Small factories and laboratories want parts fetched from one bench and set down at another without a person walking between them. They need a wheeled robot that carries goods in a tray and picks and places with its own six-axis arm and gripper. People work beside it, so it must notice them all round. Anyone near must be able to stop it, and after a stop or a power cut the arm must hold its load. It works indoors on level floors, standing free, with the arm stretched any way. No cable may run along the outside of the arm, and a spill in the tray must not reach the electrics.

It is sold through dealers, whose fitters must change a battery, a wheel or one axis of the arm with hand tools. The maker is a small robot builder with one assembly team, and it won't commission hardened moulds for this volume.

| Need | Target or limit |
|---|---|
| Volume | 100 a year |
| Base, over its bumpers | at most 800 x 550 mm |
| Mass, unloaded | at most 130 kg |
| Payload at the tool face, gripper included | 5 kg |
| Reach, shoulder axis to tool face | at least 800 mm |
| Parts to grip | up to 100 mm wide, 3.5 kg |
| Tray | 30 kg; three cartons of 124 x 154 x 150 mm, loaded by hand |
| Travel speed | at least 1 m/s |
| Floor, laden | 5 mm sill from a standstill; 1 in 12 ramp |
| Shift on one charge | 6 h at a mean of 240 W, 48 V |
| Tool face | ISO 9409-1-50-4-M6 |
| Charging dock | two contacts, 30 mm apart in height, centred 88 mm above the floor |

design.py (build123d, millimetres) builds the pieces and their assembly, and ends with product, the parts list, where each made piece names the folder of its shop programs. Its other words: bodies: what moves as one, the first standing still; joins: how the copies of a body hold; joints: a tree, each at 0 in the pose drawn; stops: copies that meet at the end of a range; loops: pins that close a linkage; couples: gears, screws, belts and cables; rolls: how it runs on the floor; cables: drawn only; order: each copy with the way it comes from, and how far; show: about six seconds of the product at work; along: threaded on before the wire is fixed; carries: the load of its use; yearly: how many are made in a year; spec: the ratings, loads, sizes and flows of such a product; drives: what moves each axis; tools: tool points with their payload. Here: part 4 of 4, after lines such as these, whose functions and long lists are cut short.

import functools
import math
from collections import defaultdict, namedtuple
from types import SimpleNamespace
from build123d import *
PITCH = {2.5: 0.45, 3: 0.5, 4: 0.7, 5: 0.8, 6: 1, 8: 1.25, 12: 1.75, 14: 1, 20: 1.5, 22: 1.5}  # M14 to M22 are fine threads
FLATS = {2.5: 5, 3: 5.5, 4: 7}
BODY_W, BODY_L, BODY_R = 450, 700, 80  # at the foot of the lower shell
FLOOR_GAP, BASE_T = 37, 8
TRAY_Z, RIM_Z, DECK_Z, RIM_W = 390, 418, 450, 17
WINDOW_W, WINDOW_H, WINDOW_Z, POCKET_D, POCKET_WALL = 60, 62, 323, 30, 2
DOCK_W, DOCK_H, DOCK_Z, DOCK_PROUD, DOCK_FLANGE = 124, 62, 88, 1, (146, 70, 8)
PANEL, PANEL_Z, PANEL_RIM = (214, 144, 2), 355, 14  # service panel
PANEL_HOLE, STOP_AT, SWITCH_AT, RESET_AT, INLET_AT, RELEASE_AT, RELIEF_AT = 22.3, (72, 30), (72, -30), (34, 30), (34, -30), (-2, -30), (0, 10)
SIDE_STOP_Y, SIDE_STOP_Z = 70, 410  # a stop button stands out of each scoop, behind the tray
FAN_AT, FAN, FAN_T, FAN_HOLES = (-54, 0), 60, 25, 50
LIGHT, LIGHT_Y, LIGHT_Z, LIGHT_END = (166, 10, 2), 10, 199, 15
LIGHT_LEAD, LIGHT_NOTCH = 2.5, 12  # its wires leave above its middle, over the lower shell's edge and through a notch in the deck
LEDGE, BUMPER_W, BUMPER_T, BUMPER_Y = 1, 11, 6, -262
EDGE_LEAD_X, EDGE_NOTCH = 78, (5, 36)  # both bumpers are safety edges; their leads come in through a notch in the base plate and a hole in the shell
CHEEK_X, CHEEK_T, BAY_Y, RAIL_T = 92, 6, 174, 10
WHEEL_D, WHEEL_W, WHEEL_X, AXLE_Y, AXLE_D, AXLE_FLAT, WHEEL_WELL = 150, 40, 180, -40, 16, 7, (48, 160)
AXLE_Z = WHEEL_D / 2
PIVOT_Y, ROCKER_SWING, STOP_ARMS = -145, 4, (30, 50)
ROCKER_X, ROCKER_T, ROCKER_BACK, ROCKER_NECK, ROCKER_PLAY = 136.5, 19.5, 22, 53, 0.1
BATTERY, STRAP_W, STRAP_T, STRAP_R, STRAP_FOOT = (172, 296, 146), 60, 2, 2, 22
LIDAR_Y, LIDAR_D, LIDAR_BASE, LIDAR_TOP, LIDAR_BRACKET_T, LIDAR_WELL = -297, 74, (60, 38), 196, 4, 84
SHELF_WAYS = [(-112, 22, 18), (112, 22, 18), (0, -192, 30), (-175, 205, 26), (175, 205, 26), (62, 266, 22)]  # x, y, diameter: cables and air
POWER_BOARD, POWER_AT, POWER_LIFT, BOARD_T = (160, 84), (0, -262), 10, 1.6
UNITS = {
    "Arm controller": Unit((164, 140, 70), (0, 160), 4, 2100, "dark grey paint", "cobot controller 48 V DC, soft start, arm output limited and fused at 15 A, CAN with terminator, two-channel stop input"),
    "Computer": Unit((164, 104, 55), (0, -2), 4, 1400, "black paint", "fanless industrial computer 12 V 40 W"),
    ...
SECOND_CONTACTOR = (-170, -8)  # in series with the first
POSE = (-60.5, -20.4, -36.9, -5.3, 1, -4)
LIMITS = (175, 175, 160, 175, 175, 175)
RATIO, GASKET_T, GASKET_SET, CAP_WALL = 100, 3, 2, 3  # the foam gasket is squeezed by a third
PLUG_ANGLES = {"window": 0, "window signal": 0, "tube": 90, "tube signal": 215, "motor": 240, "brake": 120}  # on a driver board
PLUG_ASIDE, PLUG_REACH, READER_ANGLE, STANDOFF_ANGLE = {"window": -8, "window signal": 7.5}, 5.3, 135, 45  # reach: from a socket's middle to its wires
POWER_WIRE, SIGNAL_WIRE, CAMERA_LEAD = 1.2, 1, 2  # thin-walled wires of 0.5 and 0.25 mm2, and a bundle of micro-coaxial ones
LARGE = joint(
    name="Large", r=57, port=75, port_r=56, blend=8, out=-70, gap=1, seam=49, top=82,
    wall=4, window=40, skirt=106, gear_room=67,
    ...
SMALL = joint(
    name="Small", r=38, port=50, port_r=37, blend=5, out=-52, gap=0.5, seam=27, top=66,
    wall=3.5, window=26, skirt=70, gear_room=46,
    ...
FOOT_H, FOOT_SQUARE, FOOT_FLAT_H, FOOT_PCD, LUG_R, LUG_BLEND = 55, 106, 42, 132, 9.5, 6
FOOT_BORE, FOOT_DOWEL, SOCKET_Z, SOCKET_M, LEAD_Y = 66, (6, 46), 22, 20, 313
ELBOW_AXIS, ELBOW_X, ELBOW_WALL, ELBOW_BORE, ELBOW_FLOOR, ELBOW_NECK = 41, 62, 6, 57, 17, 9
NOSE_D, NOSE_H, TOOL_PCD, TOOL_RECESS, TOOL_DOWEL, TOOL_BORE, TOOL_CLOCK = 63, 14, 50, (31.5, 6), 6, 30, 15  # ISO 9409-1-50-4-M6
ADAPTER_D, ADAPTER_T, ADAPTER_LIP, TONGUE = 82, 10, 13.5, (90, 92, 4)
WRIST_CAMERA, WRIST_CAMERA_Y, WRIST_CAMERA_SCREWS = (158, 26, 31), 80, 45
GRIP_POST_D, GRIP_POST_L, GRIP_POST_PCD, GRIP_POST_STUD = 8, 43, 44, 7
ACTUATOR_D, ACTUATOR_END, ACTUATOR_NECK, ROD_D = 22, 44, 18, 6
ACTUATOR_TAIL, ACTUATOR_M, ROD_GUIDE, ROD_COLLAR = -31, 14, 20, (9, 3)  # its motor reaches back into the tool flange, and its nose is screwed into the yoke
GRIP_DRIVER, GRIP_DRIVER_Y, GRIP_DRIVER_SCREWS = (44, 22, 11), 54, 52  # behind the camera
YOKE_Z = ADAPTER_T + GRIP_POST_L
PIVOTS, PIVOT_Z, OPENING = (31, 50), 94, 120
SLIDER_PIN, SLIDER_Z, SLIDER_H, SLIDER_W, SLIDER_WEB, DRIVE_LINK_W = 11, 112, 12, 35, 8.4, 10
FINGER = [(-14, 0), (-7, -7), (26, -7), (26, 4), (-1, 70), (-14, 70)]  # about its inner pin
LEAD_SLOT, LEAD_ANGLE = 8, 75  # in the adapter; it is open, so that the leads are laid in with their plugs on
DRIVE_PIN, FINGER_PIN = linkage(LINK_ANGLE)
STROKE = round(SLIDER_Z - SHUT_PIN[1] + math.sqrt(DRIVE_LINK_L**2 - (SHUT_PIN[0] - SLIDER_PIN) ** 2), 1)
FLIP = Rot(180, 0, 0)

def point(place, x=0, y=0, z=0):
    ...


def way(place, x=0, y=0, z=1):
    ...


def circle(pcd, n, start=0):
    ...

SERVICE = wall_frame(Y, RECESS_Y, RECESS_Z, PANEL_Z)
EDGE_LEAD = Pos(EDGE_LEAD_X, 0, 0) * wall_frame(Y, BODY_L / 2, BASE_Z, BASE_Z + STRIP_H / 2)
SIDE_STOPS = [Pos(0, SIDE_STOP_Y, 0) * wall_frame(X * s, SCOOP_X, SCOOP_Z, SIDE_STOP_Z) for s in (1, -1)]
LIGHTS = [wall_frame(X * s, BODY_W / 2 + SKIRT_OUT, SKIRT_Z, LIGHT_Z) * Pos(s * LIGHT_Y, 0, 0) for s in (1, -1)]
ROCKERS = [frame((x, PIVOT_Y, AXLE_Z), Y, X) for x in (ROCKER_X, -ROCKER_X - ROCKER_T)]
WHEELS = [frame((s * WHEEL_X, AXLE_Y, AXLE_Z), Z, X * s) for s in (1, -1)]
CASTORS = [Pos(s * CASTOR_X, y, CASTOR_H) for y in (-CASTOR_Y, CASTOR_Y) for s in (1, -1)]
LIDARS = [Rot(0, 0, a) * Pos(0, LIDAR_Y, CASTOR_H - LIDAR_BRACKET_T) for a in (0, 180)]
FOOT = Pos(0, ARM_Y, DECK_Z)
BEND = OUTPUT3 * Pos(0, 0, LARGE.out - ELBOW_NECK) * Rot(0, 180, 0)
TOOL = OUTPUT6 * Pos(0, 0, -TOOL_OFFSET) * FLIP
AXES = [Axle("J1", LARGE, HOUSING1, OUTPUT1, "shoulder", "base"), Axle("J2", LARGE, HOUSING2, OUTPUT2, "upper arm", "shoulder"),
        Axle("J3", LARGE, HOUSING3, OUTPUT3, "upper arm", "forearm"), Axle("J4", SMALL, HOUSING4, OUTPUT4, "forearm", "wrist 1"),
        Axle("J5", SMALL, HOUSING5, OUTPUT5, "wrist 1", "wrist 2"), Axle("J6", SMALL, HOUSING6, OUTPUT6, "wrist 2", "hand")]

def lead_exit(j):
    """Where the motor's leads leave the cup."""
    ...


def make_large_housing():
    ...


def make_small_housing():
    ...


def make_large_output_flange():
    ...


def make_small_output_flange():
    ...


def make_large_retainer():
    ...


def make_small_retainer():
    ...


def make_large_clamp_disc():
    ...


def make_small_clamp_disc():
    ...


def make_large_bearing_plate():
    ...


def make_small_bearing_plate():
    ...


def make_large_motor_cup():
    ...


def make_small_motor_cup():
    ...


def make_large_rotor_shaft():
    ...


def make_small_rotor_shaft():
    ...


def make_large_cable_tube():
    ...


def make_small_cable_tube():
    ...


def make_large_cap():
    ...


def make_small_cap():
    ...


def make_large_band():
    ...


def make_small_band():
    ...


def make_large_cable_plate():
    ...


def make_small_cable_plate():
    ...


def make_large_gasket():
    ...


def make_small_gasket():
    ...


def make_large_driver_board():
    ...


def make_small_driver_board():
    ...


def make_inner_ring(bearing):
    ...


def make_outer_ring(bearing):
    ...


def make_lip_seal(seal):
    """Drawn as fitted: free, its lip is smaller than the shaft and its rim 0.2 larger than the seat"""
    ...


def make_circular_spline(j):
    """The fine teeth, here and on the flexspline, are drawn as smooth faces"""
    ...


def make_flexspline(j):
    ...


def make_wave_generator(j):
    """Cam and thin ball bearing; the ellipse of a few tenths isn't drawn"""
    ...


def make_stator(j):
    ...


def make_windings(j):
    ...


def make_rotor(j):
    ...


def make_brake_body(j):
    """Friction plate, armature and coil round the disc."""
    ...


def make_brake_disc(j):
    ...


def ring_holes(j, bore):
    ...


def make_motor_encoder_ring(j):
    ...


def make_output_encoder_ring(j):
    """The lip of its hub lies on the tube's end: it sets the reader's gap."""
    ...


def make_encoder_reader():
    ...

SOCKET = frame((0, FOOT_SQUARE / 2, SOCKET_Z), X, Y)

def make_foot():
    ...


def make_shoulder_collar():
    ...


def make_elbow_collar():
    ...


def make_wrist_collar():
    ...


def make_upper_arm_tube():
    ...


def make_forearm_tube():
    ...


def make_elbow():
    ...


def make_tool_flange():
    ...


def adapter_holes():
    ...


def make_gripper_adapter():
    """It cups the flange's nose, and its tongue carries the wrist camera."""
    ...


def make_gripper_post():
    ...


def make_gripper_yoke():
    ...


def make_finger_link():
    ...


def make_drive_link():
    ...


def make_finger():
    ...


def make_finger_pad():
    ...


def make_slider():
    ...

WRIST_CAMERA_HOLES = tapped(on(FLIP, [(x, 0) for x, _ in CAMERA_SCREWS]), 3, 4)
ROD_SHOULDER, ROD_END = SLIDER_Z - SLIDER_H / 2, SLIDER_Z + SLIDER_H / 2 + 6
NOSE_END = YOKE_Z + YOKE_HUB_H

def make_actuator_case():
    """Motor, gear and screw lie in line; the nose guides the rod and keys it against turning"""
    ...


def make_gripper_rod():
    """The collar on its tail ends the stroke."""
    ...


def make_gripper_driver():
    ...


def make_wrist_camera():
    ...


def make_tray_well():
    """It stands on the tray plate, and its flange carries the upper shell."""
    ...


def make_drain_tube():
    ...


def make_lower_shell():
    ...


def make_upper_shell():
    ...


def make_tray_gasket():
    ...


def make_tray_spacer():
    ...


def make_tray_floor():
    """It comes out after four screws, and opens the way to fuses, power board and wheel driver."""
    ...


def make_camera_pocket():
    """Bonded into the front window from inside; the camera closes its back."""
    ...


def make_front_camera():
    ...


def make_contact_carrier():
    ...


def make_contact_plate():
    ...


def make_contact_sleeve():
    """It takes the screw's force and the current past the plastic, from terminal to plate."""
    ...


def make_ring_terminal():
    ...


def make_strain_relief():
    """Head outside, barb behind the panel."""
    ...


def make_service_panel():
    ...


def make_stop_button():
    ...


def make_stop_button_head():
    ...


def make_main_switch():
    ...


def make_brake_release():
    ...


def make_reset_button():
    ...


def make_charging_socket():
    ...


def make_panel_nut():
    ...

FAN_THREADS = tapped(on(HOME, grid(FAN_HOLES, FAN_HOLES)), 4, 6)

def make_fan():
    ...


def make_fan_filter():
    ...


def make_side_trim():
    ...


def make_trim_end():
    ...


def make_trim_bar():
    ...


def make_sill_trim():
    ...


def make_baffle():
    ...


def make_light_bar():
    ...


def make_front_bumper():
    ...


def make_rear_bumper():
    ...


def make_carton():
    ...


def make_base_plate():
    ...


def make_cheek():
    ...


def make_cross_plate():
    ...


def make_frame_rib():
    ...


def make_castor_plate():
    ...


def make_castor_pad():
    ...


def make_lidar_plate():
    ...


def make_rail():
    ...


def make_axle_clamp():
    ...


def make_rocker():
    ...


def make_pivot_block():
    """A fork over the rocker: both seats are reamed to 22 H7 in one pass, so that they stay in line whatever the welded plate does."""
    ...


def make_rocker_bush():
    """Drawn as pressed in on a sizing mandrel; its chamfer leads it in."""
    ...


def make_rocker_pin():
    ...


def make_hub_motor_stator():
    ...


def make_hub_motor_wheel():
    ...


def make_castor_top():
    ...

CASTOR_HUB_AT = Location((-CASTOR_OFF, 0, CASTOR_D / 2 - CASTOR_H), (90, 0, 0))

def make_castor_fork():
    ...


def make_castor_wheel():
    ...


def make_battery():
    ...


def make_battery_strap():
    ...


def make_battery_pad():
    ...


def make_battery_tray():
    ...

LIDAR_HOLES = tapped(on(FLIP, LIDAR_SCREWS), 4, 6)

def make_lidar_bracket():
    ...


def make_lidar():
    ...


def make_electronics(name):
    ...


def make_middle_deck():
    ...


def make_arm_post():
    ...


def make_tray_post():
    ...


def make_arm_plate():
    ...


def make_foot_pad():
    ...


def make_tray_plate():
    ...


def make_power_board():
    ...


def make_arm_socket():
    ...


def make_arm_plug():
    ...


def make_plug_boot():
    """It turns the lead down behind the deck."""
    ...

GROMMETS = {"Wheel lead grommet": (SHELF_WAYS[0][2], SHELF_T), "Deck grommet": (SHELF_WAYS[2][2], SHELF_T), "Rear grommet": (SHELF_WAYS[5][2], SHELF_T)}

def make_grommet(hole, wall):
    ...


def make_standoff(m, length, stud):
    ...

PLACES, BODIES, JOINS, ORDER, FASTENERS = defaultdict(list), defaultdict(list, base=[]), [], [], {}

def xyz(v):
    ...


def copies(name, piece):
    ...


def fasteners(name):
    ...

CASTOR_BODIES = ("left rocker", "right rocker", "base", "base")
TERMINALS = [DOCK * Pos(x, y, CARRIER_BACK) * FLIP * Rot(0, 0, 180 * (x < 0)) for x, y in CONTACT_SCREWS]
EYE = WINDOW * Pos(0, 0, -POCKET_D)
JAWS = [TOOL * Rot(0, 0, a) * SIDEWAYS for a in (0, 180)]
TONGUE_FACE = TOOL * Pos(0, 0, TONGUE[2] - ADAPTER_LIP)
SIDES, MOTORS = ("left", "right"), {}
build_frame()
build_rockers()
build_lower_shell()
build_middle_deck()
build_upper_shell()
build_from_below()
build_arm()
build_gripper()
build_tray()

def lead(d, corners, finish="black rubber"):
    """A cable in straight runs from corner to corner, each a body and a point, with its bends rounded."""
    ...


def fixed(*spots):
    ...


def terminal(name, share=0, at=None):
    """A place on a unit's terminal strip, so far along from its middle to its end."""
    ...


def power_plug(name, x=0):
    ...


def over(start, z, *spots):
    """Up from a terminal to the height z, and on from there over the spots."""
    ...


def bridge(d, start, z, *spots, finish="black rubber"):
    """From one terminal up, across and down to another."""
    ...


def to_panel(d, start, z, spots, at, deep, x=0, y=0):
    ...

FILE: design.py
def base_cables():
    red, data, t = "red rubber", "grey rubber", terminal
    second, (x, y, _) = lambda share: t("Contactor", share, SECOND_CONTACTOR), SHELF_WAYS[2]
    cables = [
        lead(8, fixed((58, -BATTERY[1] / 2 + 9, FLOOR_GAP + BATTERY[2] + 6), (72, y + 14, FLOOR_GAP + BATTERY[2] + 6), (x + 7, y, 172), (x + 7, y, 290), (-52, -230, 290), power_plug("battery")), red),
        bridge(7, power_plug("drives"), 322, (-170, -185), t("Contactor", -1), finish=red),
        bridge(7, t("Contactor", 1), 322, second(1), finish=red), bridge(6, second(-1), 345, (-150, -50), (-85, -50), t("Arm controller", -0.9), finish=red),
        bridge(6, second(-0.3), 335, (-160, -60), t("Wheel driver", -0.6), finish=red),
        bridge(3, t("Safety relay", 0.6), 326, (150, -66), (-170, -66), second(0.35)), bridge(4, t("Safety relay", -0.6), 338, (90, -60), t("Arm controller", 0.9)),
        bridge(4, t("Safety relay", 0), 344, t("Wheel driver", 0.6)), to_panel(3, t("Safety relay", -1), 369, [(90, -34), (-80, 110)], SWITCH_AT, 42, 0, 5),
        to_panel(3, t("Arm controller", -0.3), 325, [], RELEASE_AT, 42, 4), to_panel(3, t("Wheel driver", 0), 318, [(-8, 120)], RELEASE_AT, 42, -4),
        lead(3, fixed(*(point(SERVICE, at[0], at[1] - 5, PANEL[2] - deep) for at, deep in ((SWITCH_AT, 42), (SWITCH_AT, 62), (RELEASE_AT, 62), (RELEASE_AT, 42))))),
        bridge(3, t("Converter 24 V", 0.7), 314, (-95, -170), (-95, 40), t("Arm controller", -0.6)),
        to_panel(4, power_plug("logic"), 345, [(-50, 120)], SWITCH_AT, 42, -5), to_panel(5, power_plug("inlet"), 338, [(20, 120)], INLET_AT, 24),
        to_panel(3, t("Converter 24 V", -1), 352, [(-75, -180), (-75, 120)], SWITCH_AT, 42, 5), to_panel(3, t("Converter 12 V", 1), 358, [(60, -180), (-40, 120)], SWITCH_AT, 42),
        to_panel(4, t("Safety relay", -1.3), 365, [(80, -50), (-40, 130)], STOP_AT, 42), to_panel(3, t("Safety relay", -0.3), 372, [(80, -42), (0, 130)], RESET_AT, 32),
        to_panel(2.5, t("Converter 24 V", -0.6), 362, [(-60, -190), (54, 130)], FAN_AT, FAN_T + PANEL[2]),
        bridge(3, t("Converter 24 V", 1), 328, (174, -170), t("Safety relay", 1)), bridge(3, t("Safety relay", 0.3), 318, t("Contactor", -0.3)),
        bridge(4, t("Wheel driver", -0.3), 300, (-90, 45), (-168, 45), t("Braking resistor")),
        bridge(4, t("Converter 12 V", -1), 296, (70, -170), t("Computer", 1)), bridge(3, t("Converter 12 V", 0.4), 334, (172, -190), t("Router", 1)),
        bridge(4, t("Computer", 0.8), 312, (90, 45), (160, 45), t("Router", -1), finish=data), bridge(4, t("Computer", 0.6), 306, t("Arm controller", 0.6), finish=data),
        bridge(3, t("Computer", 0.2), 286, t("Wheel driver", 0.2), finish=data), bridge(3, t("Computer", -0.6), 292, t("Inertial unit"), finish=data),
        bridge(3, t("Computer", 0.4), 303, power_plug("signal"), finish=data),
        lead(4, over(t("Computer", -0.2), WINDOW_Z, (0, -250)) + fixed(point(EYE, z=-20)), data)]
    foot, rear = (place * Pos(0, LIDAR_BASE[0] / 2, LIDAR_BRACKET_T + 20) for place in LIDARS)
    for k, (d, start, colour) in enumerate(((4, t("Computer", -0.4), data), (3, t("Converter 12 V", -0.4), "black rubber"))):
        cables.append(lead(d, over(start, 282 - 8 * k, (x - 8, y + 5 - 8 * k)) + fixed((x - 8, y + 5 - 8 * k, foot.position.Z), point(foot, -8)), colour))
    cables.append(lead(3, over(t("Safety relay", 1.3), 352, (95, -100), (x - 1, y + 7)) + fixed((x - 1, y + 7, foot.position.Z + 6), point(foot, 4, 0, 6))))
    cables.append(lead(2.5, over(t("Safety relay", 0.8), 358, (95, -110), (x + 6, y - 8))  # front safety edge
                       + fixed((x + 6, y - 8, 62), (EDGE_LEAD_X, y - 8, 62), *((EDGE_LEAD_X, 14 - BODY_L / 2, z) for z in (62, 41)), (EDGE_LEAD_X, -BODY_L / 2 - LEDGE, 41))))
    aft = lambda start, z, dx, dy: over(start, z, (160, 170), (70, 185), (SHELF_WAYS[5][0] + dx, SHELF_WAYS[5][1] + dy)) + fixed((SHELF_WAYS[5][0] + dx, SHELF_WAYS[5][1] + dy, 175))
    for k, (d, start, colour) in enumerate(((4, t("Router", 0), data), (3, t("Converter 12 V", 0.8), "black rubber"), (3, t("Safety relay", -0.8), "black rubber"))):
        end = rear * Pos(8 * (k - 1), 0, 0)  # rear lidar: data, supply and field outputs
        run = aft(start, 322 + 8 * k, 4 * (k - 1), -2)
        cables.append(lead(d, run[:2] + fixed((185, -190, 330)) * (k == 1) + run[2:] + fixed(point(end, 0, 45), end.position), colour))
    cables += [lead(2.5, aft(t("Safety relay", -0.45), 346, 0, 4)  # rear safety edge
                    + fixed((45, 212, 135), (45, 212, EDGE_LEAD.position.Z), point(EDGE_LEAD, z=-50), EDGE_LEAD.position)),
               lead(4, over(t("Safety relay", 0.15), 362, (160, 30)) + fixed((112, SIDE_STOP_Y - 35, SIDE_STOP_Z), point(SIDE_STOPS[0], z=-80), point(SIDE_STOPS[0], z=-42))),
               lead(4, fixed(*(point(SIDE_STOPS[k], 0, -5, -deep) for k, deep in ((0, 42), (0, 62), (1, 62), (1, 42))))),  # on to the right button, in series
               bridge(4, t("Safety relay", -1.15), 354, (158, 170), (60, 200), t("Stop receiver", 0.5)), bridge(3, t("Stop receiver", -0.5), 308, t("Arm controller", -0.1), finish=data),
               bridge(3, t("Safety relay", -0.15), 332, (120, -60), t("Computer", 0.9), finish=data)]
    for k, place in enumerate(TERMINALS):  # each charging plate has two leads, which keep clear of the lidar's way out
        s, low = 1 if place.position.X > 0 else -1, place.position.Z < DOCK_Z
        end, spot, z = point(place, 16, 0, 2.6), (x + 2.5 * s - 2, y - 4 - 4 * low), 78 - 6 * low
        cables.append(lead(3, over(power_plug("dock", 10 * low - 5), 262 + 4 * k, spot) + fixed((*spot, z), (70 * s, spot[1], z), (70 * s, -300, z), (70 * s, end.Y, end.Z), end), red if low else "black rubber"))
    for side, s, light in zip(SIDES, (1, -1), LIGHTS):
        x, y, _ = SHELF_WAYS[s > 0]
        axle = [(f"{side} rocker", (s * reach, AXLE_Y, AXLE_Z)) for reach in (CHEEK_X + 14, ROCKER_X - 3)]
        cables.append(lead(6, over(t("Wheel driver", s), 285, (s * 92, -70), (s * 92, y - 40), (x, y)) + fixed((x, y, 150)) + axle))
        for k, colour in ((0.8, red), (-0.8, "black rubber")):
            cables.append(lead(1.5, over(t("Converter 24 V", 0.2 * s + k / 10), 270 + 3 * s + k, (s * 170, -190))
                               + fixed((s * 205, -150, 222 + k), (s * 212, LIGHT_Y + k, 222 + k), point(light, s * k, LIGHT_LEAD, -8), point(light, s * k, LIGHT_LEAD)), colour))
    return cables


# The arm's harness is loose wires, each bent to three diameters or more: three a pole for 48 V, then brake supply, logic supply and the CAN pair.
# They are threaded with their contacts crimped on, and clicked into their plugs afterwards. A joint's twist shortens them by 0.3 mm, which their bends give.
Strand = namedtuple("Strand", "d kind aside lay finish")  # aside: from the middle of its socket; lay: in the small tube, toward that socket and across
STRANDS = [*(Strand(POWER_WIRE, "", 2 * (2.5 - k), (0.8 + 1.1 * (k % 2), 0.6 * (2.5 - k)), "red rubber" if k < 3 else "black rubber") for k in range(6)),
           *(Strand(SIGNAL_WIRE, " signal", 1.5 * (1.5 - k), (1.3 + 0.9 * (k % 2), 0.55 * (1.5 - k)), f"{colour} rubber") for k, colour in enumerate(("orange", "blue", "yellow", "green")))]
CAMERA_STRAND = Strand(CAMERA_LEAD, None, 1.2, (0.6, -1.4), "grey rubber")


def plug_place(j, name):
    """The bus sockets stand on the board, those of motor and brake under it. Those at the window open outward, those for the tube inward."""
    return Rot(0, 0, PLUG_ANGLES[name]) * Pos(j.plugs[name], PLUG_ASIDE.get(name, 0), j.z_board + (0 if name in ("motor", "brake") else BOARD_T))


def lay(j, w):
    """Where a wire lies in a joint's tube."""
    turn = Rot(0, 0, 0 if w is CAMERA_STRAND else PLUG_ANGLES[f"tube{w.kind}"])
    return point(turn, *w.lay) * (j.tube_bore / SMALL.tube_bore)


def window_gap(j):
    return (j.cup_d / 2 + j.r - j.wall) / 2


def tube_way(a, w):
    """Through a joint from its output, and over the cable plate: to its socket or, for the camera's lead, across to the window's side."""
    j, (x, y, _) = a.size, lay(a.size, w)
    high = j.z_wires + (0.8 if w is CAMERA_STRAND else 0.7) * w.d
    if w is CAMERA_STRAND:
        onward = [(window_gap(j), w.aside, high)]
    else:
        plug, fall = plug_place(j, f"tube{w.kind}") * Pos(-PLUG_REACH, w.aside, 1), 3.2 * w.d
        onward = [point(plug, -fall, 0, high - plug.position.Z), point(plug, -fall), plug.position]
    return [(a.turns, point(a.output, x, y, j.z_flange + 10)), *((a.stands, point(a.housing, *spot)) for spot in ((x, y, high), *onward))]


def window_way(a, w):
    """From its socket down beside the motor, and aslant through the window to the port's axis."""
    j, gap, (z, y, _) = a.size, window_gap(a.size), lay(a.size, w)
    if w is CAMERA_STRAND:
        start, aside = [], w.aside
    else:
        plug = point(plug_place(j, f"window{w.kind}"), PLUG_REACH, -w.aside, 1)
        start, aside = [plug, (gap, 0.9 * plug.Y, plug.Z)], plug.Y
    return [(a.stands, point(a.housing, *spot)) for spot in (*start, (gap, 0.4 * aside, j.window / 2), (j.port - j.socket - 2, -y, z))]


def hand_way(aside, w, reach):
    """From the last joint's tube round the gripper's cylinder, and out through the adapter's slot."""
    slot, r = TOOL * Rot(0, 0, LEAD_ANGLE), (ACTUATOR_D + TOOL_BORE) / 4
    spots = [(1.5, aside / 2, ACTUATOR_TAIL - 5.5), (r, aside, ACTUATOR_TAIL - 3.5), (r, aside, ADAPTER_T - 3), (reach, aside, ADAPTER_T - 3)]
    return [("hand", point(slot, *spot)) for spot in spots + [(reach, aside, TONGUE[2] - ADAPTER_LIP + GRIP_DRIVER[2])] * (w is not CAMERA_STRAND)]


def arm_cables():
    j1, j2, j3, j4, j5, j6 = AXES
    eye, back = point(SERVICE, *RELIEF_AT), lambda corners: corners[::-1]
    deck = lambda x, start: over(start, eye.Z, (x, LEAD_Y + 24)) + fixed((x, LEAD_Y, DECK_Z - 15), (x, LEAD_Y, DECK_Z + SOCKET_Z), point(FOOT * SOCKET, x, 0, 20))
    cables = [lead(5, deck(1.3, terminal("Arm controller", 0.02))), lead(CAMERA_LEAD, deck(-2.2, terminal("Computer", -0.04))),
              lead(CAMERA_LEAD, [("hand", point(TOOL, 0, y, ADAPTER_T + 8)) for y in (ACTUATOR_D / 2, GRIP_DRIVER_Y)] + [("hand", point(TONGUE_FACE, 0, GRIP_DRIVER_Y, GRIP_DRIVER[2]))])]
    for k, w in enumerate([*STRANDS, CAMERA_STRAND]):
        (x, y, _), tube, window = lay(LARGE, w), lambda a: tube_way(a, w), lambda a: window_way(a, w)
        foot = fixed(*(point(FOOT, x, out, SOCKET_Z - y / 2) for out in (FOOT_SQUARE / 2 - 10, y)))
        bend = [(j3.turns, point(BEND, -x, y, ELBOW_AXIS + x))]
        runs = [foot + tube(j1), window(j1) + tube(j2), window(j2) + back(window(j3)), back(tube(j3)) + bend + back(window(j4)),
                back(tube(j4)) + back(window(j5)), back(tube(j5)) + back(window(j6))]
        if w is CAMERA_STRAND:  # in lengths, with a micro-coaxial plug under each cap and at the flange that passes the tubes; it is drawn in one
            runs = [sum(runs, []) + back(tube(j6))[:-1] + hand_way(-2.8, w, WRIST_CAMERA_Y - WRIST_CAMERA[1] / 2 + 1.5)]
        elif k >= 5:  # the gripper takes one return and the four thin wires
            runs.append(back(tube(j6))[:-1] + hand_way(1.1 * (k - 6), w, GRIP_DRIVER_Y))
        cables += [lead(w.d, run, w.finish) for run in runs]
    for a in AXES:
        j, out, d = a.size, a.housing * lead_exit(a.size), a.size.motor_wire
        plug, wide = a.housing * plug_place(j, "motor"), max(j.plugs["motor"] - j.cup_d / 2, 2 * d)
        for k, (up, aside) in enumerate(circle(1.2 * d, 3, 120)):  # the motor's three phases
            spots = [*(point(out, x, aside, z) for x, z in ((up, -2), (up, wide), (j.z_back - j.z_floor + 3, wide))), *(point(plug, 0, 3.5 * aside, z) for z in (-10, -6))]
            cables.append(lead(d, [(a.stands, spot) for spot in spots], "orange rubber"))
        coil = a.housing * Rot(0, 0, PLUG_ANGLES["brake"]) * Pos(j.brake[1] / 2, 0, j.z_back + 3)
        spots = [coil.position, point(coil, j.plugs["brake"] - j.brake[1] / 2), point(a.housing * plug_place(j, "brake"), z=-6)]
        cables.append(lead(1.2, [(a.stands, spot) for spot in spots], "blue rubber"))
    return cables


# ---------------------------------------------------------------- product
PAINT, BLACK, ANODISED = "#d2d2d6 paint", "black paint", "#181818 anodised"
BLACKENED = ("ISO2338 4x16", "ISO10511 M4", "ISO4762 M4x20", "ISO4762 M6x12", "ISO4762 M3x8")
ALU, CAST, STEEL = "aluminium 6061-T6", "aluminium A356", "mild steel S235"


def thread(male, d, z0, z1, pitch=None):
    return {"male": male, "d": d, "pitch": pitch or PITCH[d], "from": [0, 0, z0], "to": [0, 0, z1]}


def threads(holes):
    return [{"male": False, "d": h.tap, "pitch": PITCH[h.tap], "from": xyz(h.at), "to": xyz(h.at + h.along * h.tap_depth)} for h in holes if h.tap]


def made(material, finish, *names, **more):
    return {name: {"folder": name.lower().replace(" ", "_"), "material": material, "finish": finish, **more} for name in names}


def bought(name, finish, material, grams, **more):
    return {"bought": name, "finish": finish, "material": material, "grams": grams, **more}


def hexagon_standoff(m, length, stud):
    return bought(f"male-female hexagon standoff M{m} x {length} + {stud}, {FLATS[m]} across flats, brass", "brass", "brass", round(0.007 * FLATS[m] ** 2 * length, 1),
                  threads=[thread(True, m, 0, -stud), thread(False, m, length, length - min(2 * m + 3, length - 2))])


def joint_pieces(j, gear, motor, brake, roller, front, rear, guide, grams):
    """The pieces of one size of joint; grams are those of its bought parts, in the order below."""
    ring_name = f"magnetic encoder ring {j.ring[1]}, absolute 18 bit, bore"
    parts = [("circular spline", gear, "steel", "steel"), ("flexspline", gear, "steel", "steel"), ("wave generator", gear, "steel", "steel"),
             ("stator", motor, "dark grey steel", "steel"), ("windings", motor, "copper", "copper"), ("rotor", motor, "steel", "steel"),
             ("brake", brake, "blackened steel", "steel"), ("brake disc", brake, "steel", "steel"),
             *((f"{name} bearing {side} ring", kind, "steel", "steel") for name, kind in (("output", roller), ("front", front), ("rear", rear), ("tube", guide)) for side in ("inner", "outer")),
             *((f"{name} seal", "rotary shaft seal {} x {} x {}, type G, nbr".format(*size), "black rubber", "rubber NBR") for name, size in (("output", j.out_seal), ("gear", j.seal)))]
    own = lambda *names: [f"{j.name} {name}" for name in names]
    return {**made(CAST, PAINT, *own("housing"), inside="aluminium"), **made("aluminium 7075-T6", "#77797c anodised", *own("output flange")),
            **made(ALU, "aluminium", *own("retainer", "bearing plate", "motor cup")), **made("stainless steel 304", "steel", *own("cable tube")),
            **made("steel C45", "blackened steel", *own("clamp disc")), **made("steel C45", "steel", *own("rotor shaft")),
            **made("PA12", PAINT, *own("cap")), **made("rubber EPDM", "#d2d2d6 rubber", *own("band")), **made("PA12", "white plastic", *own("cable plate")),
            **made("foam", "light grey rubber", *own("gasket")), **made("FR4", "green plastic", *own("driver board")),
            **{f"{j.name} {piece}": bought(*rest, g) for (piece, *rest), g in zip(parts, grams)},
            **{f"{j.name} {name} encoder ring": bought(f"{ring_name} {bore}, on a hub with a set screw", "dark grey steel", "steel", g, threads=threads(ring_holes(j, bore)))
               for name, bore, g in zip(("motor", "output"), (j.ring[0], j.guide[0]), grams[-2:])},
            f"{j.name} pillar": hexagon_standoff(j.m, j.pillar, j.cup_screw_l), f"{j.name} standoff": hexagon_standoff(j.m, j.standoff, j.stud)}


def panel_piece(name, finish, grams):
    return bought(name, finish, "plastic", grams, threads=[thread(True, 22, 0, -13)])


CASTOR = "plate castor with swivel head, polyurethane wheel 75 x 25, 100 high, offset 24, 75 kg"
HUB_MOTOR = "brushless hub servo motor 48 V 250 W, 6 N m, 15 N m peak, 4096-line encoder, spring brake 10 N m, polyurethane tyre 150 x 40"
CYLINDER = "electric cylinder 22 x 101, geared brushless motor 48 V 40 W, self-locking screw, load cell, keyed hardened rod 6, stroke 26, 450 N, 700 N peak"
STOP, PLUG = "emergency stop mushroom button for a 22 mm hole, twist release, 2 NC 24 V", "angled circular plug M20, 48 V 25 A with brake supply, bus and camera pairs"
PIECES = {
    **made(STEEL, BLACK, "Base plate", "Cross plate", "Castor plate", "Lidar plate", "Cheek", "Frame rib", "Rail", "Battery tray", "Rocker", "Castor pad"),
    **made(STEEL, "zinc steel", "Axle clamp", "Battery strap", "Middle deck"),
    **made(STEEL, PAINT, "Service panel"), **made(ALU, PAINT, "Tray floor"), **made("foam", "black rubber", "Battery pad", "Tray gasket"), **made("rubber NBR", "black rubber", "Finger pad"),
    **made(ALU, "aluminium", "Pivot block", "Lidar bracket", "Tray plate", "Arm plate"), **made("aluminium 6063-T6", "aluminium", "Arm post", "Tray post"),
    **made("ABS", "#d2d2d6 plastic", "Lower shell", "Upper shell", "Tray well", "Drain tube"), **made("PA12", PAINT, "Camera pocket"), **made("steel C45", "steel", "Rocker pin"),
    **made("acrylic", "#1f7fa6 plastic", "Side trim", "Trim bar", "Sill trim"), **made("ABS", "black plastic", "Trim end", "Baffle"),
    **made("acetal (POM)", "black plastic", "Contact carrier"), **made("copper", "copper", "Contact plate"), **made("FR4", "green plastic", "Power board"),
    **made(ALU, PAINT, "Foot", "Foot pad", "Shoulder collar", "Elbow collar", "Wrist collar", "Upper arm tube", "Forearm tube", "Tool flange"), **made(CAST, PAINT, "Elbow"),
    **made(ALU, ANODISED, "Gripper yoke", "Slider", "Finger link", "Finger"), **made(ALU, ANODISED, "Gripper adapter", threads=threads(adapter_holes()["front"])),
    **made(STEEL, "blackened steel", "Drive link"), **made("steel C45", "blackened steel", "Gripper post", threads=[thread(True, 4, -1.5, -GRIP_POST_STUD)]),
    **joint_pieces(LARGE, "strain wave reducer, high-torque cup set 25 with hollow wave generator, 100 to 1, 140 N m average, 204 N m peak", "frameless torque motor 76 x 25, bore 40, 48 V 400 W, 2 N m at 12 A rms, back-EMF 10 V rms per 1000 rpm",
                   "thin spring-applied brake 2.4 N m, lifted by a 48 V pulse and held at 24 V 6 W, bore 24, 58 x 15", "crossed roller bearing RB5013, 50 x 80 x 13, 20.9 kN",
                   "thin section bearing 40 x 52 x 7, radial, 3.4 kN", "BEARING 6805", "sealed thin section bearing 6703-2RS, 17 x 23 x 4",
                   (210, 88, 130, 290, 160, 187, 195, 25, 113, 157, 14, 19, 9, 13, 2, 2, 8, 4, 18, 24)),
    **joint_pieces(SMALL, "strain wave reducer, cup set 17 with hollow wave generator, 100 to 1, 24 N m", "frameless torque motor 50 x 14, bore 26, 48 V, 0.42 N m",
                   "thin spring-applied brake 0.4 N m, 24 V 4 W, bore 16, 42 x 9", "crossed roller bearing RB3010, 30 x 55 x 10, 8.4 kN",
                   "thin section bearing 25 x 32 x 4, radial, 1.1 kN", "BEARING 6803", "sealed thin section bearing 6700-2RS, 10 x 15 x 4",
                   (70, 30, 46, 69, 43, 49, 62, 10, 48, 70, 3, 4, 3, 5, 1, 1, 3, 2, 10, 14)),
    **{name: bought(unit.bought, unit.finish, "aluminium", unit.grams) for name, unit in UNITS.items()},
    **{name: {"bought": size, "finish": "brass" if "INSERT" in size else "blackened steel" if size in BLACKENED or "12.9" in size else "zinc steel"} for name, size in FASTENERS.items()},
    "Encoder reader": bought("magnetic encoder reader chip 3.3 V, absolute 18 bit", "black plastic", "plastic", 0.1),
    "Castor top": bought(CASTOR, "zinc steel", "steel", 153), "Castor fork": bought(CASTOR, "zinc steel", "steel", 194), "Castor wheel": bought(CASTOR, "dark grey plastic", "polyurethane", 87),
    "Hub motor stator": bought(HUB_MOTOR, "steel", "steel", 2100), "Hub motor wheel": bought(HUB_MOTOR, "black plastic", "aluminium", 1800),
    "Rocker bush": bought("flanged sintered bush 16 x 22 x 16, flange 28 x 3", "bronze", "sintered bronze", 23),
    "Front bumper": bought("miniature safety edge, EPDM, self-adhesive, 8k2 end resistor, made to length", "black rubber", "rubber EPDM", 45),
    "Rear bumper": bought("flat safety edge, EPDM, self-adhesive, 8k2 end resistor, made to length", "black rubber", "rubber EPDM", 65),
    "Tray spacer": bought("round spacer M4 x 2, outside 8, brass", "brass", "brass", 0.6),
    "Battery": bought("lithium-ion NMC battery 48 V 40 Ah, 14 cells in series, steel case with fire barriers, with 50 A protection board and thermistor", "#2b4f8c paint", "steel", 14000),
    "Lidar": bought("2D lidar 270 degrees, 20 m, 12 V 4 W, Ethernet and two protective-field outputs", "black plastic", "plastic", 380, threads=threads(LIDAR_HOLES)),
    "Front camera": bought("wide-angle camera module 5 V 1 W, USB", "black plastic", "plastic", 60),
    "Wrist camera": bought("stereo depth camera 5 V 3 W, USB", "#33414b paint", "aluminium", 135, threads=threads(WRIST_CAMERA_HOLES)),
    "Light bar": bought("LED light bar 24 V 2 W", "#2fe6e6 plastic", "plastic", 8),
    "Ring terminal": bought("ring terminal M4, 2.5 mm2", "tin", "copper", 2), "Contact sleeve": bought("round spacer M4 x 4, outside 8, brass", "brass", "brass", 1.2),
    "Strain relief": bought("snap-in nylon cord grip for a hole of 14 with flats, cord 8", "black plastic", "PA6", 2), "Power board standoff": hexagon_standoff(3, POWER_LIFT, 4),
    "Stop button": panel_piece(STOP, "yellow plastic", 45), "Stop button head": bought(STOP, "red plastic", "plastic", 15),
    "Main switch": panel_piece("rotary main switch 22 mm, 60 V DC 10 A", "black plastic", 45), "Reset button": panel_piece("push button 22 mm, 1 NO", "blue plastic", 30),
    "Brake release": panel_piece("panel selector switch 22 mm, 3 positions, maintained left, spring return from right, 2 NO + 1 NC", "black plastic", 45),
    "Charging socket": panel_piece("keyed charging socket 22 mm, 3 pins, 60 V 15 A", "nickel", 30),
    "Panel nut": bought("panel nut M22 x 1.5", "black plastic", "plastic", 3, threads=[thread(False, 22, 0, 5)]),
    "Fan": bought("fan 60 x 25, 24 V 2 W", "black plastic", "plastic", 60, threads=threads(FAN_THREADS)), "Fan filter": bought("fan filter guard 60", "black plastic", "plastic", 9),
    "Arm socket": bought("keyed circular socket M20, 48 V 25 A with brake supply, bus and camera pairs", "blackened steel", "brass", 35, threads=[thread(True, SOCKET_M, 0, -10), thread(True, SOCKET_M, 6, 20, 1)]),
    "Arm plug": bought(PLUG, "dark grey paint", "brass", 45, threads=[thread(False, SOCKET_M, 6, 20, 1)]), "Plug boot": bought(PLUG, "black rubber", "rubber", 10),
    **{name: bought(f"rubber grommet for a hole of {hole} in {wall} mm sheet", "black rubber", "rubber", hole / 6) for name, (hole, wall) in GROMMETS.items()},
    "Actuator case": bought(CYLINDER, BLACK, "steel", 175, threads=[thread(True, ACTUATOR_M, YOKE_Z, NOSE_END)]),
    "Gripper rod": bought(CYLINDER, "blackened steel", "hardened shaft steel", 16, threads=[thread(True, 4, ROD_SHOULDER, ROD_END)]),
    "Gripper driver": bought("miniature servo driver 48 V 2 A, fused, separate logic supply, CAN with terminator, load cell input", BLACK, "aluminium", 20),
    "Carton": bought("carton with goods", "#7d5526 paint", "card", 1000, prop=True)}


def hinge(name, on_body, moves, place, **more):
    return {"name": name, "type": "hinge", "on": on_body, "moves": moves, "at": xyz(place.position), "axis": xyz(way(place)), **more}


JOINTS, COUPLES, DRIVES, LOOPS, STOPS = [], [], [], [], []
# The ranges and speeds are those of each joint alone. Within them the controller keeps the arm off the base and off itself, holds the tool under 1 m/s,
# and the finger tips under 0.4 m/s where they are more than 800 mm from the arm's upright axis,
# and lets the base travel only with the arm folded over the tray
# Only the braked tyres keep the base from turning, with 0.18 m times the load of the lighter one. The controller works that load out from pose and payload, and holds
# the arm's torque about the upright under four fifths of this, at a speed that it stops within a second: 40 N m stretched ahead, 26 upright, 11 stretched empty over a
# rear corner and 2 with 5 kg there, so a load is drawn in before it is swung. The wrist camera finds the station anew before each grip.
# The large joints give 140 N m through gears of 70% efficiency, the small ones their gears' 24; with 5 kg in the fingers the stretched arm asks 135 at J2.
# The peaks are the drivers' current limits. The large motors give their rated torque up to 115 degrees a second, and full speed at part load.
for a, angle, limit in zip(AXES, POSE, LIMITS):
    carried, motor = a.name in ("J1", "J2"), MOTORS[a.name]  # the housings of J1 and J2 move, and their outputs stand
    JOINTS.append(hinge(a.name, *(a.turns, a.stands)[::1 if carried else -1], a.housing, range=[-limit - angle, limit - angle]))
    JOINTS.append(hinge(f"{a.name} rotor", a.stands, f"{a.name} rotor", a.housing * FLIP if carried else a.housing))
    COUPLES.append({"follows": f"{a.name} rotor", "drive": a.name, "ratio": -RATIO, "between": [motor.wave, motor.flex], "unit": True})
    DRIVES.append({"joint": a.name, "by": [motor.stator, motor.rotor], "rated": 140 if a.size is LARGE else 24, "peak": 150 if a.size is LARGE else 28, "speed": 180, "brake": True})
for k, (side, rocker, wheel) in enumerate(zip(SIDES, ROCKERS, WHEELS), 1):
    JOINTS += [hinge(f"{side} rocker", "base", f"{side} rocker", rocker, range=[-ROCKER_SWING, ROCKER_SWING], holds_by="load"),
               hinge(f"{side} wheel", f"{side} rocker", f"{side} wheel", wheel)]
    STOPS += [{"joint": f"{side} rocker", "at": end, "between": [f"Rocker-{k}", "Base plate-1"]} for end in (-ROCKER_SWING, ROCKER_SWING)]
    DRIVES.append({"joint": f"{side} wheel", "by": [f"Hub motor stator-{k}", f"Hub motor wheel-{k}"], "rated": 6, "peak": 15, "speed": 920, "brake": True})
for k, (place, body) in enumerate(zip(CASTORS, CASTOR_BODIES), 1):
    JOINTS += [hinge(f"castor {k}", body, f"castor {k}", place), hinge(f"castor wheel {k}", f"castor {k}", f"castor wheel {k}", place * Rot(0, 0, -90) * CASTOR_HUB_AT)]
JOINTS.append({"name": "gripper", "type": "slide", "on": "hand", "moves": "rod", "at": xyz(point(TOOL, z=YOKE_Z)), "axis": xyz(-way(TOOL)), "range": [0, STROKE]})
DRIVES.append({"joint": "gripper", "by": ["Actuator case-1", "Gripper rod-1"], "rated": 450, "peak": 700, "speed": 30})
STOPS.append({"joint": "gripper", "at": 0, "between": ["Gripper rod-1", "Actuator case-1"]})
STOPS.append({"joint": "gripper", "at": STROKE, "between": ["Finger pad-1", "Finger pad-2"]})
for side, jaw in zip(SIDES, JAWS):
    JOINTS += [*(hinge(f"{side} {pair} links", "hand", f"{side} {pair} links", jaw * Pos(x, PIVOT_Z)) for pair, x in zip(("inner", "outer"), PIVOTS)),
               hinge(f"{side} finger", f"{side} inner links", f"{side} finger", jaw * Pos(*FINGER_PIN)),
               hinge(f"{side} drive link", "rod", f"{side} drive link", jaw * Pos(SLIDER_PIN, SLIDER_Z))]
    LOOPS += [{"between": [f"{side} drive link", f"{side} inner links"], "at": xyz(point(jaw, *DRIVE_PIN)), "axis": xyz(way(jaw))},
              {"between": [f"{side} finger", f"{side} outer links"], "at": xyz(point(jaw, FINGER_PIN[0] + PIVOTS[1] - PIVOTS[0], FINGER_PIN[1])), "axis": xyz(way(jaw))}]

if __name__ == "__main__":
    assembly = Compound(children=[
        *copies("Base plate", make_base_plate()),  # Base plate
        *copies("Cross plate", make_cross_plate()),  # Cross plate
        *copies("Castor plate", make_castor_plate()),  # Castor plate
        *copies("Lidar plate", make_lidar_plate()),  # Lidar plate
        *copies("Cheek", make_cheek()),  # Cheek
        *copies("Frame rib", make_frame_rib()),  # Frame rib
        *copies("Rail", make_rail()),  # Rail
        *copies("Pivot block", make_pivot_block()),  # Pivot block
        *copies("Rocker", make_rocker()),  # Rocker
        *copies("Rocker bush", make_rocker_bush()),  # Rocker bush
        *copies("Rocker pin", make_rocker_pin()),  # Rocker pin
        *copies("Castor pad", make_castor_pad()),  # Castor pad
        *copies("Lower shell", make_lower_shell()),  # Lower shell
        *copies("Contact carrier", make_contact_carrier()),  # Contact carrier
        *copies("Contact plate", make_contact_plate()),  # Contact plate
        *copies("Contact sleeve", make_contact_sleeve()),  # Contact sleeve
        *copies("Ring terminal", make_ring_terminal()),  # Ring terminal
        *copies("Side trim", make_side_trim()),  # Side trim
        *copies("Trim end", make_trim_end()),  # Trim end
        *copies("Trim bar", make_trim_bar()),  # Trim bar
        *copies("Sill trim", make_sill_trim()),  # Sill trim
        *copies("Baffle", make_baffle()),  # Baffle
        *copies("Rear bumper", make_rear_bumper()),  # Rear bumper
        *copies("Front bumper", make_front_bumper()),  # Front bumper
        *copies("Middle deck", make_middle_deck()),  # Middle deck
        *copies("Wheel lead grommet", make_grommet(*GROMMETS["Wheel lead grommet"])),  # Wheel lead grommet
        *copies("Deck grommet", make_grommet(*GROMMETS["Deck grommet"])),  # Deck grommet
        *copies("Rear grommet", make_grommet(*GROMMETS["Rear grommet"])),  # Rear grommet
        *copies("Arm controller", make_electronics("Arm controller")),  # Arm controller
        *copies("Computer", make_electronics("Computer")),  # Computer
        *copies("Wheel driver", make_electronics("Wheel driver")),  # Wheel driver
        *copies("Converter 24 V", make_electronics("Converter 24 V")),  # Converter 24 V
        *copies("Converter 12 V", make_electronics("Converter 12 V")),  # Converter 12 V
        *copies("Safety relay", make_electronics("Safety relay")),  # Safety relay
        *copies("Stop receiver", make_electronics("Stop receiver")),  # Stop receiver
        *copies("Contactor", make_electronics("Contactor")),  # Contactor
        *copies("Braking resistor", make_electronics("Braking resistor")),  # Braking resistor
        *copies("Router", make_electronics("Router")),  # Router
        *copies("Inertial unit", make_electronics("Inertial unit")),  # Inertial unit
        *copies("Power board standoff", make_standoff(3, POWER_LIFT, 4)),  # Power board standoff
        *copies("Power board", make_power_board()),  # Power board
        *copies("Arm post", make_arm_post()),  # Arm post
        *copies("Tray post", make_tray_post()),  # Tray post
        *copies("Arm plate", make_arm_plate()),  # Arm plate
        *copies("Tray plate", make_tray_plate()),  # Tray plate
        *copies("Foot pad", make_foot_pad()),  # Foot pad
        *copies("Upper shell", make_upper_shell()),  # Upper shell
        *copies("Tray well", make_tray_well()),  # Tray well
        *copies("Drain tube", make_drain_tube()),  # Drain tube
        *copies("Camera pocket", make_camera_pocket()),  # Camera pocket
        *copies("Front camera", make_front_camera()),  # Front camera
        *copies("Light bar", make_light_bar()),  # Light bar
        *copies("Stop button", make_stop_button()),  # Stop button
        *copies("Main switch", make_main_switch()),  # Main switch
        *copies("Reset button", make_reset_button()),  # Reset button
        *copies("Brake release", make_brake_release()),  # Brake release
        *copies("Charging socket", make_charging_socket()),  # Charging socket
        *copies("Stop button head", make_stop_button_head()),  # Stop button head
        *copies("Service panel", make_service_panel()),  # Service panel
        *copies("Panel nut", make_panel_nut()),  # Panel nut
        *copies("Strain relief", make_strain_relief()),  # Strain relief
        *copies("Fan", make_fan()),  # Fan
        *copies("Fan filter", make_fan_filter()),  # Fan filter
        *copies("Castor top", make_castor_top()),  # Castor top
        *copies("Castor fork", make_castor_fork()),  # Castor fork
        *copies("Castor wheel", make_castor_wheel()),  # Castor wheel
        *copies("Hub motor stator", make_hub_motor_stator()),  # Hub motor stator
        *copies("Hub motor wheel", make_hub_motor_wheel()),  # Hub motor wheel
        *copies("Axle clamp", make_axle_clamp()),  # Axle clamp
        *copies("Battery strap", make_battery_strap()),  # Battery strap
        *copies("Battery pad", make_battery_pad()),  # Battery pad
        *copies("Battery tray", make_battery_tray()),  # Battery tray
        *copies("Battery", make_battery()),  # Battery
        *copies("Lidar bracket", make_lidar_bracket()),  # Lidar bracket
        *copies("Lidar", make_lidar()),  # Lidar
        *copies("Foot", make_foot()),  # Foot
        *copies("Arm plug", make_arm_plug()),  # Arm plug
        *copies("Plug boot", make_plug_boot()),  # Plug boot
        *copies("Arm socket", make_arm_socket()),  # Arm socket
        *copies("Large output flange", make_large_output_flange()),  # Large output flange
        *copies("Large cable tube", make_large_cable_tube()),  # Large cable tube
        *copies("Large housing", make_large_housing()),  # Large housing
        *copies("Large retainer", make_large_retainer()),  # Large retainer
        *copies("Large output bearing inner ring", make_inner_ring(LARGE.roller)),  # Large output bearing inner ring
        *copies("Large output bearing outer ring", make_outer_ring(LARGE.roller)),  # Large output bearing outer ring
        *copies("Large output seal", make_lip_seal(LARGE.out_seal)),  # Large output seal
        *copies("Large rotor shaft", make_large_rotor_shaft()),  # Large rotor shaft
        *copies("Large bearing plate", make_large_bearing_plate()),  # Large bearing plate
        *copies("Large motor cup", make_large_motor_cup()),  # Large motor cup
        *copies("Large driver board", make_large_driver_board()),  # Large driver board
        *copies("Large front bearing inner ring", make_inner_ring(LARGE.front)),  # Large front bearing inner ring
        *copies("Large front bearing outer ring", make_outer_ring(LARGE.front)),  # Large front bearing outer ring
        *copies("Large rear bearing inner ring", make_inner_ring(LARGE.rear)),  # Large rear bearing inner ring
        *copies("Large rear bearing outer ring", make_outer_ring(LARGE.rear)),  # Large rear bearing outer ring

        *copies("Large wave generator", make_wave_generator(LARGE)),  # Large wave generator
        *copies("Large flexspline", make_flexspline(LARGE)),  # Large flexspline
        *copies("Large stator", make_stator(LARGE)),  # Large stator
        *copies("Large rotor", make_rotor(LARGE)),  # Large rotor
        *copies("Large gear seal", make_lip_seal(LARGE.seal)),  # Large gear seal
        *copies("Large tube bearing inner ring", make_inner_ring(LARGE.guide)),  # Large tube bearing inner ring
        *copies("Large tube bearing outer ring", make_outer_ring(LARGE.guide)),  # Large tube bearing outer ring
        *copies("Large windings", make_windings(LARGE)),  # Large windings
        *copies("Encoder reader", make_encoder_reader()),  # Encoder reader
        *copies("Large clamp disc", make_large_clamp_disc()),  # Large clamp disc
        *copies("Large circular spline", make_circular_spline(LARGE)),  # Large circular spline
        *copies("Large pillar", make_standoff(LARGE.m, LARGE.pillar, LARGE.cup_screw_l)),  # Large pillar
        *copies("Large brake", make_brake_body(LARGE)),  # Large brake
        *copies("Large brake disc", make_brake_disc(LARGE)),  # Large brake disc
        *copies("Large motor encoder ring", make_motor_encoder_ring(LARGE)),  # Large motor encoder ring
        *copies("Large standoff", make_standoff(LARGE.m, LARGE.standoff, LARGE.stud)),  # Large standoff
        *copies("Large output encoder ring", make_output_encoder_ring(LARGE)),  # Large output encoder ring
        *copies("Large cable plate", make_large_cable_plate()),  # Large cable plate
        *copies("Large band", make_large_band()),  # Large band
        *copies("Large gasket", make_large_gasket()),  # Large gasket
        *copies("Large cap", make_large_cap()),  # Large cap
        *copies("Shoulder collar", make_shoulder_collar()),  # Shoulder collar
        *copies("Upper arm tube", make_upper_arm_tube()),  # Upper arm tube
        *copies("Elbow collar", make_elbow_collar()),  # Elbow collar
        *copies("Elbow", make_elbow()),  # Elbow
        *copies("Forearm tube", make_forearm_tube()),  # Forearm tube
        *copies("Small housing", make_small_housing()),  # Small housing
        *copies("Small retainer", make_small_retainer()),  # Small retainer
        *copies("Small output bearing inner ring", make_inner_ring(SMALL.roller)),  # Small output bearing inner ring
        *copies("Small output bearing outer ring", make_outer_ring(SMALL.roller)),  # Small output bearing outer ring
        *copies("Small output seal", make_lip_seal(SMALL.out_seal)),  # Small output seal
        *copies("Wrist collar", make_wrist_collar()),  # Wrist collar
        *copies("Small output flange", make_small_output_flange()),  # Small output flange
        *copies("Small cable tube", make_small_cable_tube()),  # Small cable tube
        *copies("Small rotor shaft", make_small_rotor_shaft()),  # Small rotor shaft
        *copies("Small bearing plate", make_small_bearing_plate()),  # Small bearing plate
        *copies("Small motor cup", make_small_motor_cup()),  # Small motor cup
        *copies("Small driver board", make_small_driver_board()),  # Small driver board
        *copies("Small front bearing inner ring", make_inner_ring(SMALL.front)),  # Small front bearing inner ring
        *copies("Small front bearing outer ring", make_outer_ring(SMALL.front)),  # Small front bearing outer ring
        *copies("Small rear bearing inner ring", make_inner_ring(SMALL.rear)),  # Small rear bearing inner ring
        *copies("Small rear bearing outer ring", make_outer_ring(SMALL.rear)),  # Small rear bearing outer ring
        *copies("Small wave generator", make_wave_generator(SMALL)),  # Small wave generator
        *copies("Small flexspline", make_flexspline(SMALL)),  # Small flexspline
        *copies("Small stator", make_stator(SMALL)),  # Small stator
        *copies("Small rotor", make_rotor(SMALL)),  # Small rotor
        *copies("Small gear seal", make_lip_seal(SMALL.seal)),  # Small gear seal
        *copies("Small tube bearing inner ring", make_inner_ring(SMALL.guide)),  # Small tube bearing inner ring
        *copies("Small tube bearing outer ring", make_outer_ring(SMALL.guide)),  # Small tube bearing outer ring
        *copies("Small windings", make_windings(SMALL)),  # Small windings
        *copies("Small clamp disc", make_small_clamp_disc()),  # Small clamp disc
        *copies("Small circular spline", make_circular_spline(SMALL)),  # Small circular spline
        *copies("Small pillar", make_standoff(SMALL.m, SMALL.pillar, SMALL.cup_screw_l)),  # Small pillar
        *copies("Small brake", make_brake_body(SMALL)),  # Small brake
        *copies("Small brake disc", make_brake_disc(SMALL)),  # Small brake disc
        *copies("Small motor encoder ring", make_motor_encoder_ring(SMALL)),  # Small motor encoder ring
        *copies("Small standoff", make_standoff(SMALL.m, SMALL.standoff, SMALL.stud)),  # Small standoff
        *copies("Small output encoder ring", make_output_encoder_ring(SMALL)),  # Small output encoder ring
        *copies("Small cable plate", make_small_cable_plate()),  # Small cable plate
        *copies("Small band", make_small_band()),  # Small band
        *copies("Small gasket", make_small_gasket()),  # Small gasket
        *copies("Small cap", make_small_cap()),  # Small cap
        *copies("Tool flange", make_tool_flange()),  # Tool flange
        *copies("Actuator case", make_actuator_case()),  # Actuator case
        *copies("Gripper rod", make_gripper_rod()),  # Gripper rod
        *copies("Gripper adapter", make_gripper_adapter()),  # Gripper adapter
        *copies("Wrist camera", make_wrist_camera()),  # Wrist camera
        *copies("Gripper yoke", make_gripper_yoke()),  # Gripper yoke
        *copies("Slider", make_slider()),  # Slider
        *copies("Gripper driver", make_gripper_driver()),  # Gripper driver
        *copies("Gripper post", make_gripper_post()),  # Gripper post
        *copies("Drive link", make_drive_link()),  # Drive link
        *copies("Finger", make_finger()),  # Finger
        *copies("Finger pad", make_finger_pad()),  # Finger pad
        *copies("Finger link", make_finger_link()),  # Finger link
        *copies("Tray gasket", make_tray_gasket()),  # Tray gasket
        *copies("Tray spacer", make_tray_spacer()),  # Tray spacer
        *copies("Tray floor", make_tray_floor()),  # Tray floor
        *copies("Carton", make_carton()),  # Carton
        *fasteners("Button screw M2.5x16"),  # Button screw M2.5x16
        *fasteners("Button screw M3x12"),  # Button screw M3x12
        *fasteners("Button screw M3x16"),  # Button screw M3x16
        *fasteners("Button screw M4x6"),  # Button screw M4x6
        *fasteners("Button screw M4x8"),  # Button screw M4x8
        *fasteners("Button screw M4x12"),  # Button screw M4x12
        *fasteners("Countersunk screw M3x8"),  # Countersunk screw M3x8
        *fasteners("Countersunk screw M3x10"),  # Countersunk screw M3x10
        *fasteners("Countersunk screw M4x10"),  # Countersunk screw M4x10
        *fasteners("Countersunk screw M4x12"),  # Countersunk screw M4x12
        *fasteners("Countersunk screw M4x16"),  # Countersunk screw M4x16
        *fasteners("Countersunk screw M6x12"),  # Countersunk screw M6x12
        *fasteners("Countersunk screw M6x16"),  # Countersunk screw M6x16
        *fasteners("Countersunk screw M6x20"),  # Countersunk screw M6x20
        *fasteners("Countersunk screw M8x30"),  # Countersunk screw M8x30
        *fasteners("Dowel 3x8"),  # Dowel 3x8
        *fasteners("Dowel 3x10"),  # Dowel 3x10
        *fasteners("Dowel 4x10"),  # Dowel 4x10
        *fasteners("Dowel 4x12"),  # Dowel 4x12
        *fasteners("Dowel 4x16"),  # Dowel 4x16
        *fasteners("Dowel 6x10"),  # Dowel 6x10
        *fasteners("Dowel 6x20"),  # Dowel 6x20
        *fasteners("Insert M4x4"),  # Insert M4x4
        *fasteners("Lock nut M4"),  # Lock nut M4
        *fasteners("Set screw M2.5x5"),  # Set screw M2.5x5
        *fasteners("Socket screw M2.5x8"),  # Socket screw M2.5x8
        *fasteners("Socket screw M2.5x14"),  # Socket screw M2.5x14
        *fasteners("Socket screw M2.5x16"),  # Socket screw M2.5x16
        *fasteners("Socket screw M3x6"),  # Socket screw M3x6
        *fasteners("Socket screw M3x8"),  # Socket screw M3x8
        *fasteners("Socket screw M3x10"),  # Socket screw M3x10
        *fasteners("Socket screw M3x16"),  # Socket screw M3x16
        *fasteners("Socket screw M3x20"),  # Socket screw M3x20
        *fasteners("Socket screw M4x6"),  # Socket screw M4x6
        *fasteners("Socket screw M4x10"),  # Socket screw M4x10
        *fasteners("Socket screw M4x16 12.9"),  # Socket screw M4x16 12.9
        *fasteners("Socket screw M4x20"),  # Socket screw M4x20
        *fasteners("Socket screw M4x25"),  # Socket screw M4x25
        *fasteners("Socket screw M5x8"),  # Socket screw M5x8
        *fasteners("Socket screw M5x12"),  # Socket screw M5x12
        *fasteners("Socket screw M6x12"),  # Socket screw M6x12
        *fasteners("Socket screw M6x16"),  # Socket screw M6x16
        *fasteners("Socket screw M6x20"),  # Socket screw M6x20
        *fasteners("Socket screw M6x20 12.9"),  # Socket screw M6x20 12.9
        *fasteners("Socket screw M8x12"),  # Socket screw M8x12
        *fasteners("Socket screw M8x20"),  # Socket screw M8x20
        *fasteners("Socket screw M8x35"),  # Socket screw M8x35
        *fasteners("Tapping screw 2.9x9.5"),  # Tapping screw 2.9x9.5
    ])

product = {
    "name": "Collaborative mobile robot",
    "yearly": 100,
    "pieces": PIECES,
    "bodies": dict(BODIES),
    "joins": JOINS,
    "joints": JOINTS,
    "stops": STOPS,
    "loops": LOOPS,
    "couples": COUPLES,
    "drives": DRIVES,
    "tools": [{"on": "Tool flange-1", "at": xyz(TOOL.position), "payload_kg": 5}],
    "rolls": {"along": [0, -1, 0], "wheels": [*([f"{side} wheel", f"Hub motor wheel-{k}"] for k, side in enumerate(SIDES, 1)),
                                              *([f"castor wheel {k}", f"Castor wheel-{k}"] for k in range(1, len(CASTORS) + 1))]},
    "carries": [{"on": ["Tray floor-1"], "newtons": 300}],  # through spacers and well into the tray plate and its posts
    # Supply rails
    #   48 V, 50 A: battery -> power board. Dock plates (20 A fuse, dead until the dock is sensed) and charging socket (15 A fuse) feed it back.
    #   48 V drives, 30 A fuse: power board -> two contactors in series -> arm controller and wheel driver (2 x 15 A, with the braking resistor).
    #     The two don't draw their peaks together: the wheels are braked while the arm works.
    #   48 V arm, 15 A: the controller shares 720 W among the joints, and its fuse guards the chain, whose every lead, plug and board carries 15 A.
    #   48 V logic, 7.5 A fuse: power board -> main switch -> both converters, joint logic and the brake supply.
    #   48 V joint logic, 1 A: main switch -> controller -> the 3.3 V converter of each joint, and the gripper driver's logic. No stop cuts it: encoders and CAN watch the standstill.
    #   48 V brake supply, 3 A: main switch -> safety relay's delayed contacts -> controller -> brake coils and gate drivers of all joints, and the gripper's motor.
    #   24 V, 5 A: safety relay, stop receiver, contactor coils, arm controller's logic, fan, light bars.   12 V, 10 A: computer, router, both lidars.   5 V: USB of the computer.
    # Loads and inputs
    #   Hub motors, their encoders and their brakes: wheel driver, one lead each through the hollow axle.
    #   J1 to J6: 48 V, brake supply, joint logic and CAN run from the controller through the foot's plug and from board to board, through each joint's tube and window.
    #     Each driver board feeds its motor (orange wires) and its brake (blue lead; 48 V to lift, then pulsed to 24 V), and carries its DC link and both encoder readers.
    #   Gripper's cylinder and its load cell: gripper driver, on the sockets of the J6 board. It and the controller terminate the CAN bus.
    #   Wrist camera: computer, by its own lead through all six joints.
    #   Front lidar, front camera, inertial unit, router, wheel driver, arm controller, the safety relay's state and the power board's dock input: computer. Rear lidar: router.
    #   Emergency stop: the buttons at the rear and at both sides (2 NC each, the sides' in series), the hand unit's button through the stop receiver, and both safety edges, to the safety relay.
    #     It tells controller and wheel driver at once to ramp down; a second later it drops both contactors, the wheels' torque and brake outputs and the arm's brake
    #     supply, and the springs close all brakes. Only the reset button ends it, and the mirror contacts bar that if one has welded.
    #   Protective stop: the field outputs of both lidars, to inputs of their own. The drives ramp down and hold under power, and go on by themselves once the fields are clear.
    #   Brake release, which also opens the stop circuit: from the main switch, on battery or charger. Left, it lifts the wheels' brakes. Held right, it feeds the brake supply
    #     alone, as does the hand unit's enabling switch for a rescuer who stands at the arm. The gripper then opens by its own motor, and the joints' motors stay without power.
    #     Only the axis chosen on the hand unit lifts its brake, with its windings shorted, and drops it as soon as its output encoder sinks: it is pushed up as on a ratchet.
    "cables": base_cables() + arm_cables(),
    "order": ORDER,
    "show": [{"move": {"roll": 400}, "seconds": 1.2},
             {"move": {"J4": 10, "J5": 35, "J6": 30}, "seconds": 0.7},
             {"move": {"J1": 1, "J2": -6, "J3": -9, "J4": 23, "J5": -1, "J6": -26}, "seconds": 0.9},
             {"move": {"gripper": STROKE}, "seconds": 1},
             {"move": {"J1": 72, "J2": 55, "J3": -89, "J4": 4, "J5": -1, "J6": -8}, "seconds": 1.6},
             {"move": {"gripper": 0}, "seconds": 1},
             {"move": {"J1": 0, "J2": 0, "J3": 0, "J4": 0, "J5": 0, "J6": 0}, "seconds": 1.4}],
    "spec": {"grams": 110000, "volts": 48, "watts": 240, "run_hours": 6, "mates": [["Tool flange-1", "PCD 50"]],
             "loads": [{"on": "Finger-1", "newtons": 80, "way": xyz(way(JAWS[0], 1, 0, 0)), "at": xyz(point(JAWS[0], FINGER_PIN[0] + FINGER[-1][0], FINGER_PIN[1] + FINGER[-1][1] - 5))},
                       {"joint": "J2", "newton_metres": 150}]},
}
